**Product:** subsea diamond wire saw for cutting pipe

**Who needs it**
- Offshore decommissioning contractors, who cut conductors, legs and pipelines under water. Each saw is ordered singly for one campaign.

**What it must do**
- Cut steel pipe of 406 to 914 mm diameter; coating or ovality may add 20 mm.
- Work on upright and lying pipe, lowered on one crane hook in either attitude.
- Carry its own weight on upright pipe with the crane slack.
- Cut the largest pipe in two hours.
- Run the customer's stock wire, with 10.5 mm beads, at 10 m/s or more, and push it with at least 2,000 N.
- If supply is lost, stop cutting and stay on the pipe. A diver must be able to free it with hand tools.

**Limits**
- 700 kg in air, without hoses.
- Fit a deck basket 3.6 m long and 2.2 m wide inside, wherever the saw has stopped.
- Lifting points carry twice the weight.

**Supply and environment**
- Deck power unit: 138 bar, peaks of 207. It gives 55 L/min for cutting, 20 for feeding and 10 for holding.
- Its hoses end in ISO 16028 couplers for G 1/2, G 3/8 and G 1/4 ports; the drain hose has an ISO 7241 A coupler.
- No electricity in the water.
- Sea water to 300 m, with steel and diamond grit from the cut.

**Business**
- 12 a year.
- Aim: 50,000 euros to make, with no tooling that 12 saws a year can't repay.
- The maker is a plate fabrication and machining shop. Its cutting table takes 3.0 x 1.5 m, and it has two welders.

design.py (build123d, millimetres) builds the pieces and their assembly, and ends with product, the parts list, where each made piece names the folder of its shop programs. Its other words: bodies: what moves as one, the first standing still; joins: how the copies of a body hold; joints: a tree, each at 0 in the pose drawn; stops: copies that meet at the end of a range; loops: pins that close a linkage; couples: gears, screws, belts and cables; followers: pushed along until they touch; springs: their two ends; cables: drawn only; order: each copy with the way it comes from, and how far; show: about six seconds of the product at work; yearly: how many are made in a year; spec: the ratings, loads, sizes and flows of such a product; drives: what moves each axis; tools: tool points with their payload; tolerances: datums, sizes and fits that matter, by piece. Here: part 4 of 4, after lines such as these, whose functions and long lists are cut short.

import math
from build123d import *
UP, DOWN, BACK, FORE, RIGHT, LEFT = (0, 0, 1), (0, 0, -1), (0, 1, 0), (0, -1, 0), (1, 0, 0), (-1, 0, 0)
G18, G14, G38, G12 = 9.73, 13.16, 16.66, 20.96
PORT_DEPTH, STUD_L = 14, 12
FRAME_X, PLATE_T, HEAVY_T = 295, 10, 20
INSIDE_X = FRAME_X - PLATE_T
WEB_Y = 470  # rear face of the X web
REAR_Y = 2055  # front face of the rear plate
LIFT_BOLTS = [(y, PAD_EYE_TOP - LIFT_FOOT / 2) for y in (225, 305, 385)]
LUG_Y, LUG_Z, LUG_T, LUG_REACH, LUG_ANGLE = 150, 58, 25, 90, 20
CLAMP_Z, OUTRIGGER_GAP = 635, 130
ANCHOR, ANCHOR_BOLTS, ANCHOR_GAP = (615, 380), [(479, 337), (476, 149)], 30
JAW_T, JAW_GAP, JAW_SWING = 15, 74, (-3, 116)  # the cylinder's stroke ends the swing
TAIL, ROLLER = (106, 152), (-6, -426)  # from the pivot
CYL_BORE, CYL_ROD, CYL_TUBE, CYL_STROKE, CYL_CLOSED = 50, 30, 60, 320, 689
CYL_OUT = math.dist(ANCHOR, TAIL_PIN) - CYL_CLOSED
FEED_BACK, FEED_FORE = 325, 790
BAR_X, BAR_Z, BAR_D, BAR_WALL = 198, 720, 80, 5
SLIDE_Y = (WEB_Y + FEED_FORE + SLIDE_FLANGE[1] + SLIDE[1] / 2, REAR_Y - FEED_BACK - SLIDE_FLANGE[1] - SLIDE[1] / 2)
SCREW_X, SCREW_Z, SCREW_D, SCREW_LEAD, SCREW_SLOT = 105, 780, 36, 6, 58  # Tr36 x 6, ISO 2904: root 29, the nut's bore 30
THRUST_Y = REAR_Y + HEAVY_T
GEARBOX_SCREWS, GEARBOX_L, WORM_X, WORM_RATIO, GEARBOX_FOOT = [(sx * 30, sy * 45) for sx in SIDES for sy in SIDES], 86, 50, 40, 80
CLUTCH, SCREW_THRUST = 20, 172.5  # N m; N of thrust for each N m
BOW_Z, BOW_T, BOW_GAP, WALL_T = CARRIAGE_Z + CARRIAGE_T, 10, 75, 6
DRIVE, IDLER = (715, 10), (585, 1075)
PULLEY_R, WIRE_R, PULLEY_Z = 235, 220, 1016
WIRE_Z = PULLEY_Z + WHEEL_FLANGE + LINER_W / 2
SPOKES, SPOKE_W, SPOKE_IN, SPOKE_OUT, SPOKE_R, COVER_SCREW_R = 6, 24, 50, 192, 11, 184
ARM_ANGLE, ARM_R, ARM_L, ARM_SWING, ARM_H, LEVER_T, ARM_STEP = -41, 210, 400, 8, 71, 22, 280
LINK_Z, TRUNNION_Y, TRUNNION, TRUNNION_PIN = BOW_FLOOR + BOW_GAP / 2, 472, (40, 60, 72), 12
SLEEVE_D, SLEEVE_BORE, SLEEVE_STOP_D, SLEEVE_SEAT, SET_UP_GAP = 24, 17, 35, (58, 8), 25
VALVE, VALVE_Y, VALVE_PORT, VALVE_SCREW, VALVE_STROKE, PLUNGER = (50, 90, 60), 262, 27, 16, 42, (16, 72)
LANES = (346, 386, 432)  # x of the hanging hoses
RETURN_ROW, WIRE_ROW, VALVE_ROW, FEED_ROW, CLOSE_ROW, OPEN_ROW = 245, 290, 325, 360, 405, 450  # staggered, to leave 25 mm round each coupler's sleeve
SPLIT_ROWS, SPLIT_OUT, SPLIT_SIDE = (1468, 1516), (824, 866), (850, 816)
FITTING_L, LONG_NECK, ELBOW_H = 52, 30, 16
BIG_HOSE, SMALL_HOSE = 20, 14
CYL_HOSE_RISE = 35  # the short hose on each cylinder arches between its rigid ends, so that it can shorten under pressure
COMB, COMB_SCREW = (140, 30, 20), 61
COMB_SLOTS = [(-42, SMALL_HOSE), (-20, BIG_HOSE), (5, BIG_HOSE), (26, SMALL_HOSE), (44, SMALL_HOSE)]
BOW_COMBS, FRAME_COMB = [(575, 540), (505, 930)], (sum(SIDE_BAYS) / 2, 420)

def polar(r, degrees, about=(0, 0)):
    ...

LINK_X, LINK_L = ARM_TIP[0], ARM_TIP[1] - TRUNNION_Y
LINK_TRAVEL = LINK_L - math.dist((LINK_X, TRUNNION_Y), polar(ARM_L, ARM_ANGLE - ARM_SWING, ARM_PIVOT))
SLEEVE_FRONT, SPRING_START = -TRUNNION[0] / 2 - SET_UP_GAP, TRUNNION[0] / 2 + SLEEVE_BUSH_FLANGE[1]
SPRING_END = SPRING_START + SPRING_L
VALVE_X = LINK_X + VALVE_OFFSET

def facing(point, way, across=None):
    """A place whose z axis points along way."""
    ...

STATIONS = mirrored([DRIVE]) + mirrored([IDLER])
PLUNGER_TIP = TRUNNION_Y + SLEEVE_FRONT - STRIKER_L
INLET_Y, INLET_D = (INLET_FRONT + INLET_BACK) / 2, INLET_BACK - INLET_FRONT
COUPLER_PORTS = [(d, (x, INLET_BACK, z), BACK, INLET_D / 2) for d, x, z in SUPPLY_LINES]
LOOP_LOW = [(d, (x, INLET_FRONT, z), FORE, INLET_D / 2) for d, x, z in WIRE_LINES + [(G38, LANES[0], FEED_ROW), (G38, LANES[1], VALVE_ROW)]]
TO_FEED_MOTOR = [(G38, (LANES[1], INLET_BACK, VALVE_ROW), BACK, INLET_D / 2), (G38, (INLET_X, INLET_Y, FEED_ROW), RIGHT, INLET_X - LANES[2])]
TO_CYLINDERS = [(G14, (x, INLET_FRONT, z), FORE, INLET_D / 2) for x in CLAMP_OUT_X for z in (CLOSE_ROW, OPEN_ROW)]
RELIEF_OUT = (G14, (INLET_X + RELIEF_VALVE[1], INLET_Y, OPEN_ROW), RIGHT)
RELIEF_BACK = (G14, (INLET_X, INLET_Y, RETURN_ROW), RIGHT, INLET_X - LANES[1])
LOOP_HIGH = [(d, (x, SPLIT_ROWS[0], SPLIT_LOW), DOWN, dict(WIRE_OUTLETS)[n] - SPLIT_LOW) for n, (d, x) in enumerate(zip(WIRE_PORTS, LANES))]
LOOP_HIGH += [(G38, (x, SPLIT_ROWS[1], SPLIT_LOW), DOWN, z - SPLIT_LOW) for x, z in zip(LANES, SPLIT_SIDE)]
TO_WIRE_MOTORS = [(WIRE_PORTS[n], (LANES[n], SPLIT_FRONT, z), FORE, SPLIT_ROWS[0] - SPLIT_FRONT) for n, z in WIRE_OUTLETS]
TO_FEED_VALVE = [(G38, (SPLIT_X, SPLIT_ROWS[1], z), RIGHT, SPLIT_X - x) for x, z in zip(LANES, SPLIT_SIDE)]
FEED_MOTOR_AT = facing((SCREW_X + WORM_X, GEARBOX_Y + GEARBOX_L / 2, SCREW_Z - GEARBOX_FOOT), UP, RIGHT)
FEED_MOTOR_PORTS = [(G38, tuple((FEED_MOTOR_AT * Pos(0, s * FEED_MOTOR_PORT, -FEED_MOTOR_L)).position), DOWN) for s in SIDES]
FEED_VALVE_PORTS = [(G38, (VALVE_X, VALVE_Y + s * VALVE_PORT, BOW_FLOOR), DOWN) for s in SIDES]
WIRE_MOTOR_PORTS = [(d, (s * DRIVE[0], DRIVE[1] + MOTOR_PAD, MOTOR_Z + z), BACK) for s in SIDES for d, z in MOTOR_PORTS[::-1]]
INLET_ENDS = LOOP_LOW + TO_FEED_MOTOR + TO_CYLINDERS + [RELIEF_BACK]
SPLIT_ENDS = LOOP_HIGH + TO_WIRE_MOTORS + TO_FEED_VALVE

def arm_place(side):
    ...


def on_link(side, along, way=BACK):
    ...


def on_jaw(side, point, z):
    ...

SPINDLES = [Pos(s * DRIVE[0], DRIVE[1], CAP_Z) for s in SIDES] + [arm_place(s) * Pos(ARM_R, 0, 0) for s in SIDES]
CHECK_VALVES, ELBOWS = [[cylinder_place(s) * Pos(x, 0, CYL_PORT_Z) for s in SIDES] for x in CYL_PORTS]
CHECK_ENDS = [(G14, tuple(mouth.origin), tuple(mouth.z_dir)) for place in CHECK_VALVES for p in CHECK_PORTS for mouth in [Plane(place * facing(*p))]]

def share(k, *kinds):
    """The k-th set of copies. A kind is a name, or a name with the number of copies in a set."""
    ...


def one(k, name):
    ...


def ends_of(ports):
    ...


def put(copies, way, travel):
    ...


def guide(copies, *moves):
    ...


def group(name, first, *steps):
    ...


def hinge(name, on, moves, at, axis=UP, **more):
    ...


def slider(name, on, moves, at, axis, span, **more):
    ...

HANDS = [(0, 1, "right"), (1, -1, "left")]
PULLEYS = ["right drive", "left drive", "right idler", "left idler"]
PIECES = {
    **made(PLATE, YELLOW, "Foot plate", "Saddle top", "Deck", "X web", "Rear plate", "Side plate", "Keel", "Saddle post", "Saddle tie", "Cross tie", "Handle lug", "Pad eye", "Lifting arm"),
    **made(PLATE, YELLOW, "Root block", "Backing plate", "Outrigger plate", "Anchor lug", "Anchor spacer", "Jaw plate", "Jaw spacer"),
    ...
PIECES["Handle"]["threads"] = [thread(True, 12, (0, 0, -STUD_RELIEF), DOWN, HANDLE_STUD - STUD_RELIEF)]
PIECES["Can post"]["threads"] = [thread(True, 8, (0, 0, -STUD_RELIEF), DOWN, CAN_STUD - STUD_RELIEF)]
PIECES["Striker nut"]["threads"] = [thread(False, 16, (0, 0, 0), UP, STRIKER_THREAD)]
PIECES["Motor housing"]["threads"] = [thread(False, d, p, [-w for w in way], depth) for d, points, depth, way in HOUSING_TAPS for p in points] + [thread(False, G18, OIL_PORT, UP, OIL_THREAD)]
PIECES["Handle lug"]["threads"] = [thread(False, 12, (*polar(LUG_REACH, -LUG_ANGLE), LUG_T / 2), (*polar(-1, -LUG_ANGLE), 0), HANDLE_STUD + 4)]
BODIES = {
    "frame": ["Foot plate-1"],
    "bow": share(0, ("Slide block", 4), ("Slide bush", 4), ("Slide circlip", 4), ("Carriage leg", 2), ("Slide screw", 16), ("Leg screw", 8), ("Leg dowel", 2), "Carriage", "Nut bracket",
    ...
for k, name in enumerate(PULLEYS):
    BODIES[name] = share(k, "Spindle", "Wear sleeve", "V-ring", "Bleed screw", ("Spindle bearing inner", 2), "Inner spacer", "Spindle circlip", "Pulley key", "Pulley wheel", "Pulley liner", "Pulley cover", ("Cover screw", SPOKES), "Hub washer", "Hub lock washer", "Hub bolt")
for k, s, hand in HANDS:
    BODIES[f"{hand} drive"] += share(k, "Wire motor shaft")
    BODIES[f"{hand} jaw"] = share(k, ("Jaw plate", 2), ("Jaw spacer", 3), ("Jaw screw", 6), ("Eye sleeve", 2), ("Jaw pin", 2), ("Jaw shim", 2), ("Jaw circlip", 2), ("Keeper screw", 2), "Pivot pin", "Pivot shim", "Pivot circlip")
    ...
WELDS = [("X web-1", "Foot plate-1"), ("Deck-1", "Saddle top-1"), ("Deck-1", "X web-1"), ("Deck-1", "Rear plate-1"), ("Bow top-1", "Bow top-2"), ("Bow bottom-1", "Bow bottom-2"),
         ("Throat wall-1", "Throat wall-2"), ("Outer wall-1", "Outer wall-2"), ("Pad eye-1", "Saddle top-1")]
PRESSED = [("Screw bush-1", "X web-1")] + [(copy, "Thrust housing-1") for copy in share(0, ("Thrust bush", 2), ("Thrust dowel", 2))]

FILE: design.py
for k, s, hand in HANDS:
    WELDS += [(one(k, "Side plate"), other) for other in share(0, "Foot plate", "Saddle top", "Deck", "X web", "Rear plate", "Saddle tie", ("Cross tie", 2)) + share(k, "Saddle post", "Handle lug")]
    WELDS += [(one(k, "Saddle post"), other) for other in share(0, "Foot plate", "Saddle top")] + [(one(k, "Keel"), other) for other in share(0, "Deck", "X web", "Rear plate")]
    WELDS += [(web, plate) for web in share(k, "Throat wall", "Outer wall", ("Bow rib", 2), ("Bow post", 4)) + ["Rear wall-1"] for plate in share(k, "Bow top", "Bow bottom")]
    WELDS += [(plug_copy, one(k, "Guide bar")) for plug_copy in share(k, ("Bar plug", 2))]
    PRESSED += [(post_copy, lug_copy) for post_copy in share(k, ("Anchor spacer", 2)) for lug_copy in share(k, ("Anchor lug", 2))]
    PRESSED += [(bush, one(k, "Swing arm")) for bush in share(k, ("Arm bush", 2))] + [(dowel, one(k, "Root block")) for dowel in share(k, ("Root dowel", 4))]
    PRESSED += [share(k, "Arm pin", "Bow top"), share(k, "Sleeve bush", "Trunnion"), *zip(share(k, ("Trunnion bush", 2)), share(k, "Bow bottom", "Bow top"))]
    PRESSED += [(disc, one(k, "Roller ring")) for disc in share(k, ("Roller disc", 2))] + [(one(k, "Leg dowel"), one(k, "Carriage leg"))]
    PRESSED += zip(share(k, ("Eye bush", 2)), share(k, "Cylinder barrel", "Cylinder rod"))
for k in range(4):
    PRESSED += [share(k, "Pivot bush", "Outrigger plate")] + [(inner, one(k, "Spindle")) for inner in share(k, ("Spindle bearing inner", 2))]
    PRESSED += [share(k, "Roller bush", "Roller disc"), share(k, "Slide bush", "Slide block"), share(k, "Shaft seal", "Bearing cap"), share(k, "Wear sleeve", "Spindle"), share(k, "V-ring", "Wear sleeve")]

CLIPS = [(clip, "Lead screw-1") for clip in share(0, ("Screw circlip", 2))]
CLIPS += [share(k, f"{kind} circlip", f"{kind} pin") for kind, count in (("Pivot", 2), ("Jaw", 4), ("Anchor", 2), ("Arm", 2)) for k in range(count)]
CLIPS += [share(k, *pair) for pair in (("Spindle circlip", "Spindle"), ("Slide circlip", "Slide bush")) for k in range(4)]

JOINTS = [
    slider("feed", "frame", "bow", (BAR_X, SLIDE_Y[0], BAR_Z), FORE, [-FEED_BACK, FEED_FORE]),
    hinge("feed screw", "frame", "feed screw", (SCREW_X, THRUST_Y, SCREW_Z), BACK),
    hinge("feed rotor", "frame", "feed rotor", FEED_MOTOR_AT.position),
    slider("plunger", "bow", "plunger", (VALVE_X, PLUNGER_TIP, LINK_Z), FORE, [0, VALVE_STROKE]),
]
LOOPS, STOPS, SPRINGS, DRIVES = [], [], [], []
for k, s, hand in HANDS:
    anchor_at, eye_at = (s * ANCHOR[0], ANCHOR[1], CLAMP_Z), on_jaw(s, TAIL, 0)
    JOINTS += [
        hinge(f"{hand} jaw", "frame", f"{hand} jaw", on_jaw(s, (0, 0), 0), (0, 0, -s), range=list(JAW_SWING)),
        hinge(f"{hand} roller", f"{hand} jaw", f"{hand} roller", on_jaw(s, ROLLER, 0)),
        hinge(f"{hand} barrel", "frame", f"{hand} barrel", anchor_at),
        slider(f"{hand} ram", f"{hand} barrel", f"{hand} ram", eye_at, (Vector(eye_at) - Vector(anchor_at)).normalized(), [-CYL_OUT, CYL_STROKE - CYL_OUT]),
        hinge(f"{hand} drive", "bow", f"{hand} drive", (*STATIONS[k], WIRE_Z)),
        # Spring and wire hold the arm between them. As the wire lengthens it goes up to ARM_TAKE_UP further back, until the gap washer meets the trunnion,
        # and the nuts shift its set-up by ARM_SET and its stop as far as ARM_INMOST
        hinge(f"{hand} arm", "bow", f"{hand} arm", arm_place(s).position, (0, 0, -s), range=[0, ARM_SWING], holds_by="load"),
        hinge(f"{hand} idler", f"{hand} arm", f"{hand} idler", (*STATIONS[k + 2], WIRE_Z)),
        hinge(f"{hand} trunnion", "bow", f"{hand} trunnion", on_link(s, 0).position),
        slider(f"{hand} tie rod", f"{hand} trunnion", f"{hand} tie rod", on_link(s, 0).position, FORE, [-SET_UP_GAP, LINK_TRAVEL]),
    ]
    LOOPS += [{"between": [f"{hand} ram", f"{hand} jaw"], "at": list(eye_at), "axis": list(UP)},
              {"between": [f"{hand} tie rod", f"{hand} arm"], "at": list(on_link(s, LINK_L).position), "axis": list(UP)}]
    STOPS += [{"joint": f"{hand} arm", "at": ARM_SWING, "between": share(k, "Spring sleeve", "Sleeve bush")}]
    SPRINGS += [{"copy": one(k, "Tension spring"), "from": [f"{hand} trunnion", list(on_link(s, SPRING_START).position)], "to": [f"{hand} tie rod", list(on_link(s, SPRING_END).position)]}]
    # Rated at 138 bar, peak at 207. A jaw's figures are those of its shortest lever, fully shut; half shut it gives twice as much
    DRIVES += [{"joint": f"{hand} jaw", "by": share(k, "Cylinder barrel", "Cylinder rod"), "rated": 2400, "peak": 3600, "speed": 15},
               {"joint": f"{hand} drive", "by": share(k, "Wire motor", "Wire motor shaft"), "rated": 93, "peak": 140, "speed": 530 * 6}]
STOPS += [{"joint": "feed", "at": FEED_FORE, "between": ["Slide bush-1", "X web-1"]}, {"joint": "feed", "at": -FEED_BACK, "between": ["Slide bush-2", "Rear plate-1"]}]
DRIVES += [{"joint": "feed", "by": ["Feed motor-1", "Feed motor shaft-1"], "rated": 3200, "peak": CLUTCH * SCREW_THRUST, "speed": 1.5}]  # the clutch sets the peak
COUPLES = [{"follows": "feed screw", "drive": "feed", "ratio": 360 / SCREW_LEAD, "between": ["Lead screw-1", "Lead nut-1"], "unit": True},
           {"follows": "feed rotor", "drive": "feed screw", "ratio": WORM_RATIO, "between": ["Gearbox worm-1", "Gearbox output-1"], "unit": True}]
# One wire links all four pulleys, and the two motors share one flow; each idler is listed with the drive of its side
COUPLES += [{"follows": f"{hand} idler", "drive": f"{hand} drive", "between": [one(k + 2, "Pulley liner"), one(k, "Pulley liner")], "belt": "Diamond wire-1"} for k, s, hand in HANDS]


def leaves(body, port, neck=0):
    """Where a hose leaves the ferrule on a port."""
    return [body, list(Vector(port[1]) + Vector(port[2]) * (FITTING_L + neck)), list(port[2])]


def enters(body, port, neck=0):
    return [body, leaves(body, port, neck)[1], [-w for w in port[2]]]


def inside(port):
    return list(Vector(port[1]) - Vector(port[2]) * PORT_DEPTH)


def via(body, *points):
    return [[body, list(at), list(way)] for at, way in points]


def hose(port, *through):
    return {"d": BIG_HOSE if port[0] == G12 else SMALL_HOSE, "finish": "black rubber", "through": list(through)}


def under_bow(side, slot):
    """Through a slot of both combs under a leg of the bow, forward."""
    x, d = COMB_SLOTS[slot]
    return via("bow", *[((side * (cx + x), cy + dy, BOW_Z - d / 2), FORE) for cx, cy in BOW_COMBS[::-1] for dy in (COMB[2], -COMB[2])])


def to_left_motor(n):
    """Across under the carriage and along the left leg, inside the swing of the idler's compensator, to the motor's drain, return or pressure port."""
    end = WIRE_MOTOR_PORTS[n + 3]
    return [*via("bow", *[((x, 1300 - 32 * n, SPLIT_OUT[1]), LEFT) for x in (250, -280)], ((23 * n - 515, 1040, 900), (-0.3, -1, 0.1))), *under_bow(-1, 3 - n), *via("bow", ((25 * n - 660, 380, end[1][2]), (-0.4, -1, 0))), enters("bow", end, LONG_NECK)]


# Supply: oil at 138 bar from the surface power unit, through the seven couplers of the inlet manifold. There is nothing electric.
# The surface hoses hang in a stocking that is tied to the rear plate's brace; they are left out with the power unit.
# Wire circuit, 55 L/min: pressure, return and case drain cross the hanging loop to the bow manifold. The motors are in series, each at half the pressure, so neither can run away:
# the oil goes first to the right one, which pulls the wire out of the cut, and across under the carriage to the left one.
# Feed circuit, 2 to 3 L/min cutting, 9.5 forward at most, 19 back: the forward line crosses the loop, passes the feed valve, and comes back to the feed motor; the reverse line goes straight to it.
# Clamp circuit, 10 L/min: close and open, to the pilot-operated check valve on each cylinder. If the opening line is shut during closing, the relief valve lets it into the return line at 230 bar.
# The emergency stop at the surface unloads the pump: wire and feed stop. Each check valve keeps its jaw shut then, and when a hose fails.
LOOP_Y, LOOP_Z = 1160, 470
RELIEF_X, RELIEF_BEND = RELIEF_OUT[1][0] + FITTING_L, (OPEN_ROW - RETURN_ROW) / 2
HOSES = [hose(RELIEF_OUT, leaves("frame", RELIEF_OUT), *via("frame", ((RELIEF_X + RELIEF_BEND, INLET_Y, RETURN_ROW + RELIEF_BEND), DOWN), ((RELIEF_X, INLET_Y, RETURN_ROW), LEFT)), enters("frame", RELIEF_BACK))]
for low, high in zip(LOOP_LOW, LOOP_HIGH):
    x, r, lean = low[1][0], LOOP_Z - low[1][2], 0.5 if low[0] == G38 else 0  # the feed hoses nest inside the wire hoses
    HOSES += [hose(low, leaves("frame", low), *via("frame", ((x, LOOP_Y, LOOP_Z - r), FORE), ((x, LOOP_Y - r, LOOP_Z), (0, lean, 1))), enters("bow", high))]
for start, n in zip(TO_WIRE_MOTORS[:2], (0, 2)):
    HOSES += [hose(start, leaves("bow", start), *via("bow", ((LANES[n], 1150, SPLIT_OUT[0]), FORE)), *under_bow(1, n), enters("bow", WIRE_MOTOR_PORTS[n], LONG_NECK))]
for n, start in enumerate(TO_WIRE_MOTORS[2:]):
    HOSES += [hose(start, leaves("bow", start), *to_left_motor(n))]
HOSES += [hose(WIRE_MOTOR_PORTS[1], leaves("bow", WIRE_MOTOR_PORTS[1], LONG_NECK), *[[body, at, list(BACK)] for body, at, _ in under_bow(1, 1)[::-1]], *to_left_motor(2))]
for n, (start, end) in enumerate(zip(TO_FEED_VALVE[::-1], FEED_VALVE_PORTS[::-1])):
    HOSES += [hose(start, leaves("bow", start), *via("bow", ((575 + 20 * n, 1430, start[1][2]), FORE), ((480 + 18 * n, 1070, 905), (0.3, -1, 0))), *under_bow(1, 3 + n),
                   *via("bow", ((VALVE_X - 25 + 20 * n, end[1][1] + 70, 750 + 22 * n), FORE)), enters("bow", end, LONG_NECK))]
HOSES += [hose(TO_FEED_MOTOR[0], leaves("frame", TO_FEED_MOTOR[0]), *via("frame", ((LANES[1], REAR_Y, VALVE_ROW), BACK), ((290, FEED_MOTOR_PORTS[1][1][1], 390), (-1, 0, 0.5))), enters("frame", FEED_MOTOR_PORTS[1])),
          hose(TO_FEED_MOTOR[1], leaves("frame", TO_FEED_MOTOR[1]), *via("frame", ((585, REAR_Y - 40, FEED_ROW), BACK), ((440, REAR_Y + 140, 400), LEFT)), enters("frame", FEED_MOTOR_PORTS[0]))]
for k, s, hand in HANDS:
    barrel_body, tip, onward = f"{hand} barrel", Plane(ELBOWS[k] * facing((-FITTING_L, 0, ELBOW_H), RIGHT)), CHECK_ENDS[3 * k + 2]
    crest = (Vector(leaves(barrel_body, onward)[1]) + tip.origin) / 2 + Vector(UP) * CYL_HOSE_RISE
    HOSES += [hose(onward, leaves(barrel_body, onward), *via(barrel_body, (crest, tip.z_dir), (tip.origin, tip.z_dir)))]
    for n, slot in enumerate((0, 3)):
        start, z, outer_one = TO_CYLINDERS[2 * k + n], FRAME_COMB[1] + COMB_SLOTS[slot][0], n != k
        comb_way = [((s * (INSIDE_X - SMALL_HOSE / 2), FRAME_COMB[0] + dy, z), FORE) for dy in (COMB[2], -COMB[2])]
        way = [((FRAME_X - 10, 1700 - 50 * k, start[1][2] + 22 * k), (-1, -0.6, 0)), ((s * 240, 1420, z), FORE), *comb_way, ((s * 220, 800, z), FORE), ((s * FRAME_X, 580 + 40 * outer_one, z + 20), (s, -0.2, 0.5)),
               ((s * (500 + 30 * outer_one), 540 + 50 * outer_one, 660), (s, -0.3, 0.6))]
        HOSES += [hose(start, leaves("frame", start), *via("frame", *way), enters(barrel_body, CHECK_ENDS[3 * k + n]))]


def frame_steps():
    steps = [{"put": ["Foot plate-1"]}, put("Side plate-1", UP, 30), put("X web-1", LEFT, 620), put(share(0, "Saddle tie", ("Cross tie", 2)), LEFT, 620), put("Side plate-2", LEFT, 40),
             put(share(0, ("Saddle post", 2)), FORE, 80), put("Rear plate-1", BACK, 30), put(share(0, ("Keel", 2)), UP, 450), put("Saddle top-1", UP, 30), put("Deck-1", UP, 380), put("Pad eye-1", UP, 30)]
    steps += [put(one(k, "Handle lug"), (s, 0, 0), 60) for k, s, hand in HANDS]
    steps += [put("Gripper-1", FORE, 250), put("Gripper-2", UP, 30), guide(share(0, ("Gripper screw", 4)), (0, 0, 40), (0, -200, 0)), put(share(1, ("Gripper screw", 4)), UP, 40)]
    for k, s, hand in HANDS:
        steps += [put(one(k, "Handle"), (*polar(1, -LUG_ANGLE if s > 0 else 180 + LUG_ANGLE), 0), 40), put(share(k, ("Anode", 2)), (s, 0, 0), 60), put(share(k, ("Anode screw", 4)), (s, 0, 0), 60)]
        steps += [guide(copies, (-s * 60, 0, 0), (0, -300, 0), (0, 0, -520)) for copies in (one(k + 4, "Hose clamp"), share(k + 4, ("Clamp washer", 2)), share(k + 4, ("Clamp screw", 2)))]
    steps += [guide(share(0, ("Eye screw", 2)), (0, -60, 0), (0, 0, -760)), put(share(0, ("Eye nut", 2)), BACK, 30)]
    steps += [put("Lifting arm-1", LEFT, 60), put(share(0, ("Lifting bolt", 3)), LEFT, 80), *[guide(share(0, (name, 3)), (60, 0, 0), (0, 0, -200)) for name in ("Lifting washer", "Lifting nut")]]
    steps += [put("Inlet manifold-1", RIGHT, 60), guide(share(0, ("Inlet screw", 4)), (-60, 0, 0), (0, 0, -420))]
    return steps


def clamp_steps(k, s, hand):
    out, plates, lugs = (s, 0, 0), [f"{hand} lower plate", f"{hand} upper plate"], share(k, ("Anchor lug", 2))
    pins, shims, clips = share(k, ("Jaw pin", 2)), share(k, ("Jaw shim", 2)), share(k, ("Jaw circlip", 2))
    discs, jaws, keepers = share(k, ("Roller disc", 2)), share(k, ("Jaw plate", 2)), share(k, ("Keeper screw", 2))
    return [
        *[group(plates[n], one(2 * k + n, "Outrigger plate"), put(one(2 * k + n, "Pivot bush"), way, 40)) for n, way in enumerate((UP, DOWN))],
        group(f"{hand} anchor", lugs[0], put(share(k, ("Anchor spacer", 2)), UP, 90), put(lugs[1], UP, 90)),
        group(f"{hand} outrigger", one(k, "Root block"), put(share(2 * k, ("Root dowel", 2)), DOWN, 30), put(share(2 * k + 1, ("Root dowel", 2)), UP, 30), put("@" + plates[0], DOWN, 40),
              put(f"@{hand} anchor", UP, 60), put("@" + plates[1], UP, 40),
              put(share(k, ("Outrigger bolt", 3)), UP, 220), put(share(k, ("Outrigger washer", 3)), DOWN, 40), put(share(k, ("Outrigger nut", 3)), DOWN, 40),
              put(share(k, ("Anchor washer", 2)), UP, 30), put(share(k, ("Anchor bolt", 2)), UP, 240), put(share(k + 2, ("Anchor washer", 2)), DOWN, 60), put(share(k, ("Anchor nut", 2)), DOWN, 60)),
        put(f"@{hand} outrigger", out, 200), guide(one(k, "Backing plate"), (0, 0, 70), (-s * 80, 0, 0), (0, -450, 0)), guide(share(k, ("Root screw", 6)), (-s * 80, 0, 0), (0, 0, -200), (0, -450, 0)),
        group(f"{hand} roller", one(k, "Roller ring"), put(discs[0], DOWN, 30), put(discs[1], UP, 30), put(one(2 * k, "Roller bush"), DOWN, 30), put(one(2 * k + 1, "Roller bush"), UP, 30)),
        group(f"{hand} jaw", jaws[0], put(share(k, ("Jaw spacer", 3)), UP, 20), put(share(2 * k, ("Jaw screw", 3)), DOWN, 45), put(f"@{hand} roller", UP, 90), put(jaws[1], UP, 20),
              put(share(2 * k + 1, ("Jaw screw", 3)), UP, 45), put(pins[1], UP, 120), put(keepers[1], UP, 30), put(shims[1], DOWN, 20), put(clips[1], DOWN, 20)),
        put(f"@{hand} jaw", out, 200), put(one(k, "Pivot pin"), UP, 190), put(one(k, "Pivot shim"), DOWN, 20), put(one(k, "Pivot circlip"), DOWN, 20),
        group(f"{hand} cylinder", share(k, "Cylinder barrel", "Cylinder rod"), put(share(k, ("Eye bush", 2)), UP, 40)),
        put(f"@{hand} cylinder", out, 150), put(one(k, "Anchor pin"), UP, 90), put(one(k + 4, "Keeper screw"), UP, 70), put(one(k, "Anchor shim"), DOWN, 20), put(one(k, "Anchor circlip"), DOWN, 20),
        put(share(k, ("Eye sleeve", 2)), out, 100), put(pins[0], UP, 120), put(keepers[0], UP, 60), put(shims[0], DOWN, 20), put(clips[0], DOWN, 20),
        put(share(k, "Elbow hose end", "Check valve"), UP, 40), put(one(k, "Banjo bolt"), UP, 60), *[put(ends_of([p]), p[2], 30) for p in CHECK_ENDS[3 * k:3 * k + 3]],
    ]


def feed_steps():
    """Each guide bar, with its slides on it, goes in through the rear plate's upper window and is lifted into place."""
    steps, bushes, washers = [], share(0, ("Thrust bush", 2)), share(0, ("Thrust washer", 2))
    for k, s, hand in HANDS:
        ends = ((2 * k, FORE), (2 * k + 1, BACK))
        steps += [group(f"slide {n + 1}", one(n, "Slide block"), put(one(n, "Slide bush"), way, 80), put(one(n, "Slide circlip"), [-w for w in way], 20)) for n, way in ends]
        steps += [group(f"{hand} guide", one(k, "Guide bar"), *[put(one(n, "Bar plug"), way, 50) for n, way in ends], *[put(f"@slide {n + 1}", way, 900) for n, way in ends]),
                  guide(f"@{hand} guide", (0, 0, -130), (-s * BAR_X, 0, 0), (0, REAR_Y - WEB_Y + 60, 0)), guide(one(2 * k, "Bar screw"), (0, -520, 0)),
                  put(one(k, "Bar shim"), DOWN, 760), put(one(2 * k + 1, "Bar screw"), BACK, 70),
                  guide(one(k, "Carriage leg"), (0, 0, 150)), put(one(k, "Leg dowel"), UP, 30), put(share(k, ("Slide screw", 8)), UP, 140)]
    return steps + [
        guide("Screw bush-1", (0, 40, 0), (0, 0, 100)),
        group("nut", "Nut bracket-1", put("Lead nut-1", FORE, 80), put(share(0, ("Nut screw", 4)), FORE, 40)),
        group("thrust", "Thrust housing-1", put(bushes[0], FORE, 20), put(bushes[1], BACK, 40), put(share(0, ("Thrust dowel", 2)), FORE, 30)),
        group("screw", "Lead screw-1", put(washers[0], BACK, 180), put("@thrust", BACK, 180), put(washers[1], BACK, 140), put("Screw circlip-1", BACK, 130), put("Screw key-1", RIGHT, 20)),
        put("@nut", UP, 150), put("@screw", BACK, THRUST_Y - WEB_Y + 40),
        group("feed drive", share(0, "Gearbox case", "Gearbox output", "Gearbox worm"), put(share(0, "Feed motor", "Feed motor shaft"), DOWN, 50), put(share(0, ("Feed motor screw", 4)), DOWN, 130), put("Compensator-5", LEFT, 30)),
        put("@feed drive", BACK, 140), put("Screw circlip-2", BACK, 40), put(share(0, ("Gearbox screw", 4)), BACK, 150),
    ]


def bow_steps():
    before, steps = [], [put("Bow bottom-2", LEFT, 30), put("Rear wall-1", UP, 30)]
    for k, s, hand in HANDS:
        steps += [put(one(k, "Throat wall"), UP, 90), put(one(k, "Outer wall"), UP, 90), put(share(k, ("Bow rib", 2), ("Bow post", 4)), UP, 90)]
    steps += [put(one(k, "Bow top"), UP, 30) for k in range(2)]
    for k, s, hand in HANDS:
        out = (s, 0, 0)
        before += [group(f"{hand} arm", one(k, "Swing arm"), put(one(2 * k, "Arm bush"), DOWN, 30), put(one(2 * k + 1, "Arm bush"), UP, 30)),
                   group(f"{hand} trunnion", one(k, "Trunnion"), put(one(k, "Sleeve bush"), BACK, 50)),
                   group(f"{hand} striker", one(k, "Striker nut"), put(one(k, "Link buffer"), BACK, 70), put(one(k, "Gap washer"), BACK, 20)),
                   group(f"{hand} link", one(k, "Tie rod"), put(one(k, "Jam nut"), BACK, 60), put(share(k, "Rod end", "Rod end ball"), BACK, 40), put(one(k, "Adjusting nut"), FORE, 370),
                         put(one(k, "Spring sleeve"), FORE, 350), put(one(k, "Tension spring"), FORE, 340), put(f"@{hand} trunnion", FORE, 120), put(f"@{hand} striker", FORE, 60))]
        steps += [put(one(k, "Motor housing"), DOWN, 110), put(share(k, ("Housing screw", 6)), UP, 40),
                  put(f"@{hand} arm", (s, 1, 0), 700), put(one(k, "Arm pin"), UP, 110), put(one(k, "Arm shim"), DOWN, 20), put(one(k, "Arm circlip"), DOWN, 20),
                  *[guide(copy, (0, 0, up * 20), (s * 300, 0, 0)) for copy, up in zip(share(k, ("Trunnion bush", 2)), (1, -1))],
                  put(f"@{hand} link", out, 350), put(one(2 * k, "Trunnion screw"), DOWN, 40), put(one(2 * k + 1, "Trunnion screw"), UP, 40), put(one(k, "Lever washer"), out, 300), put(one(k, "Lever screw"), DOWN, 70)]
    steps += [put(share(0, "Feed valve", "Valve plunger"), RIGHT, 300), put(share(0, ("Valve screw", 2)), DOWN, 40)]
    for k, name in enumerate(PULLEYS):
        rings = [share(2 * k + n, "Spindle bearing inner", "Spindle bearing outer") for n in range(2)]
        before += [group(f"{name} spindle", one(k, "Spindle"), put(one(k, "Wear sleeve"), UP, 70), put(rings[0], DOWN, 70), put(share(k, "Inner spacer", "Outer spacer"), DOWN, 50), put(rings[1], DOWN, 40), put(one(k, "Spindle circlip"), DOWN, 20)),
                   group(f"{name} cap", one(k, "Bearing cap"), put(one(k, "Shaft seal"), DOWN, 20)),
                   group(f"{name} pulley", one(k, "Pulley wheel"), put(one(k, "Pulley liner"), UP, 40), put(one(k, "Pulley cover"), UP, 20), put(share(k, ("Cover screw", SPOKES)), DOWN, 50))]
        steps += [put(f"@{name} spindle", UP, 140), put(one(k, "Cap O-ring"), UP, 80), put(f"@{name} cap", UP, 80), put(share(k, ("Cap screw", 4)), UP, 80), put(one(k, "V-ring"), UP, 60), guide(one(k, "Pulley key"), Plane(SPINDLES[k]).x_dir * 20, (0, 0, 60)),
                  put(f"@{name} pulley", UP, 70), put(one(k, "Bleed screw"), UP, 70), put(one(k, "Hub washer"), UP, 30), put(one(k, "Hub lock washer"), UP, 30), put(one(k, "Hub bolt"), UP, 50)]
    for k, s, hand in HANDS:
        steps += [put(one(k, "Motor O-ring"), DOWN, 30), put(share(k, "Wire motor", "Wire motor shaft"), DOWN, 90), put(share(k, ("Motor screw", 2)), DOWN, 160), put(share(k, ("Can post", 2)), DOWN, 160),
                  put(one(k, "Motor can"), DOWN, 140), put(share(k, ("Can screw", 2)), DOWN, 40), put([one(k, "Compensator"), one(k + 2, "Compensator")], DOWN, 160),
                  put(one(k + 4, "Anode"), DOWN, 140), put(share(k + 4, ("Anode screw", 2)), DOWN, 140),
                  put(share(k, ("Motor hose end", 2), "Drain hose end"), BACK, 50), put(share(k, ("Hose clamp", 2)), DOWN, 140), put(share(k, ("Clamp washer", 4)), DOWN, 140), put(share(k, ("Clamp screw", 4)), DOWN, 140)]
    steps += [{"put": ["Diamond wire-1"], "in_place": "wound"}]
    for k, (name, way) in enumerate((("Side guard-1", RIGHT), ("Side guard-2", LEFT), ("Rear guard-1", BACK))):
        steps += [put(name, way, 200), put(share(k, ("Guard screw", 4)), DOWN, 220)]
    steps += [put("Carriage-1", DOWN, 120), put(share(0, ("Bow screw", 8)), DOWN, 120), put(share(0, ("Valve hose end", 2)), DOWN, 150)]
    return before + [group("bow", "Bow bottom-1", *steps), put("@bow", UP, 450), put(share(0, ("Leg screw", 8), ("Bracket screw", 2)), UP, 300)]


def hose_steps():
    steps = [put("Bow manifold-1", RIGHT, 150), put(share(0, ("Manifold screw", 2)), UP, 300), put(share(0, "Port plug", "Relief valve"), RIGHT, 30)]
    steps += [put(share(0, "Large coupler", "Large socket", "Middle coupler", "Middle socket", "Small coupler", "Small socket", "Drain coupler"), BACK, 40)]
    return steps + [put(ends_of([p for p in INLET_ENDS + [RELIEF_OUT] + FEED_MOTOR_PORTS + SPLIT_ENDS if p[2] == way]), way, 30) for way in (FORE, BACK, RIGHT, DOWN)]

product = {
    "name": "Subsea diamond wire saw",
    "yearly": 12,
    "pieces": PIECES,
    "bodies": BODIES,
    "joins": [[*pair, "weld"] for pair in WELDS] + [[*pair, "press"] for pair in PRESSED] + [[*pair, "snap"] for pair in CLIPS],
    "joints": JOINTS,
    "stops": STOPS,
    "loops": LOOPS,
    "couples": COUPLES,
    "followers": [{"joint": "plunger", "between": ["Valve plunger-1", "Striker nut-1"], "toward": -1}],
    "springs": SPRINGS,
    "drives": DRIVES,
    "tools": [{"on": "Diamond wire-1", "at": [0, DRIVE[1] - WIRE_R, WIRE_Z], "payload_kg": 0}],
    "cables": HOSES,
    "tolerances": {"together": [["Outrigger plate", "Root block"]]},  # both dowels bear all round, as they share the root's moment with the bolts
    "order": frame_steps() + [step for hand in HANDS for step in clamp_steps(*hand)] + feed_steps() + bow_steps() + hose_steps(),
    "show": [
        {"move": {"feed": -FEED_BACK}, "seconds": 0.8},
        {"move": {"right jaw": 70, "left jaw": 70}, "seconds": 1.2},
        {"move": {"feed": FEED_FORE - 150, "right drive": 1440, "left drive": 1440, "right arm": 3, "left arm": 3}, "seconds": 3, "steady": True},
        {"move": {"feed": 0, "right arm": 0, "left arm": 0}, "seconds": 0.8},
        {"move": {"right jaw": 0, "left jaw": 0}, "seconds": 0.8},
    ],
    "spec": {
        "grams": 544000,
        "mates": [["Inlet manifold-1", "G1/2"], ["Inlet manifold-1", "G3/8"], ["Inlet manifold-1", "G1/4"]],
        "flows": [{"of": "hydraulic oil", "bar": 207, "in": inside(COUPLER_PORTS[2]), "out": inside(LOOP_LOW[2]), "bore": 10},
                  {"of": "hydraulic oil", "bar": 207, "in": inside(LOOP_HIGH[2]), "out": inside(TO_WIRE_MOTORS[1]), "bore": 10}],
        "loads": [{"on": "Pulley wheel-1", "newtons": 5660, "way": [-1, 1, 0], "at": [*DRIVE, WIRE_Z]},
                  {"joint": "feed", "newtons": 2000},
                  {"joint": "right jaw", "newton_metres": 5000},  # the cylinder's 27.1 kN at 138 bar, on its longest lever; anchor and pivot take it up within the outrigger
                  {"on": "Pivot pin-1", "newtons": 12200, "way": [0.56, -0.83, 0], "at": [285, -814, CLAMP_Z]},
                  {"on": "Pad eye-1", "newtons": 8300, "way": [0, 0.26, 0.97], "at": [0, *LIFT_BOLTS[0]]},  # the front sling's share of twice the weight, through the lifting arm
                  {"in": "Inlet manifold-1", "bar": 250},  # the relief valve's 230, and its rise as it passes oil
                  {"in": "Bow manifold-1", "bar": 207}],
    },
}
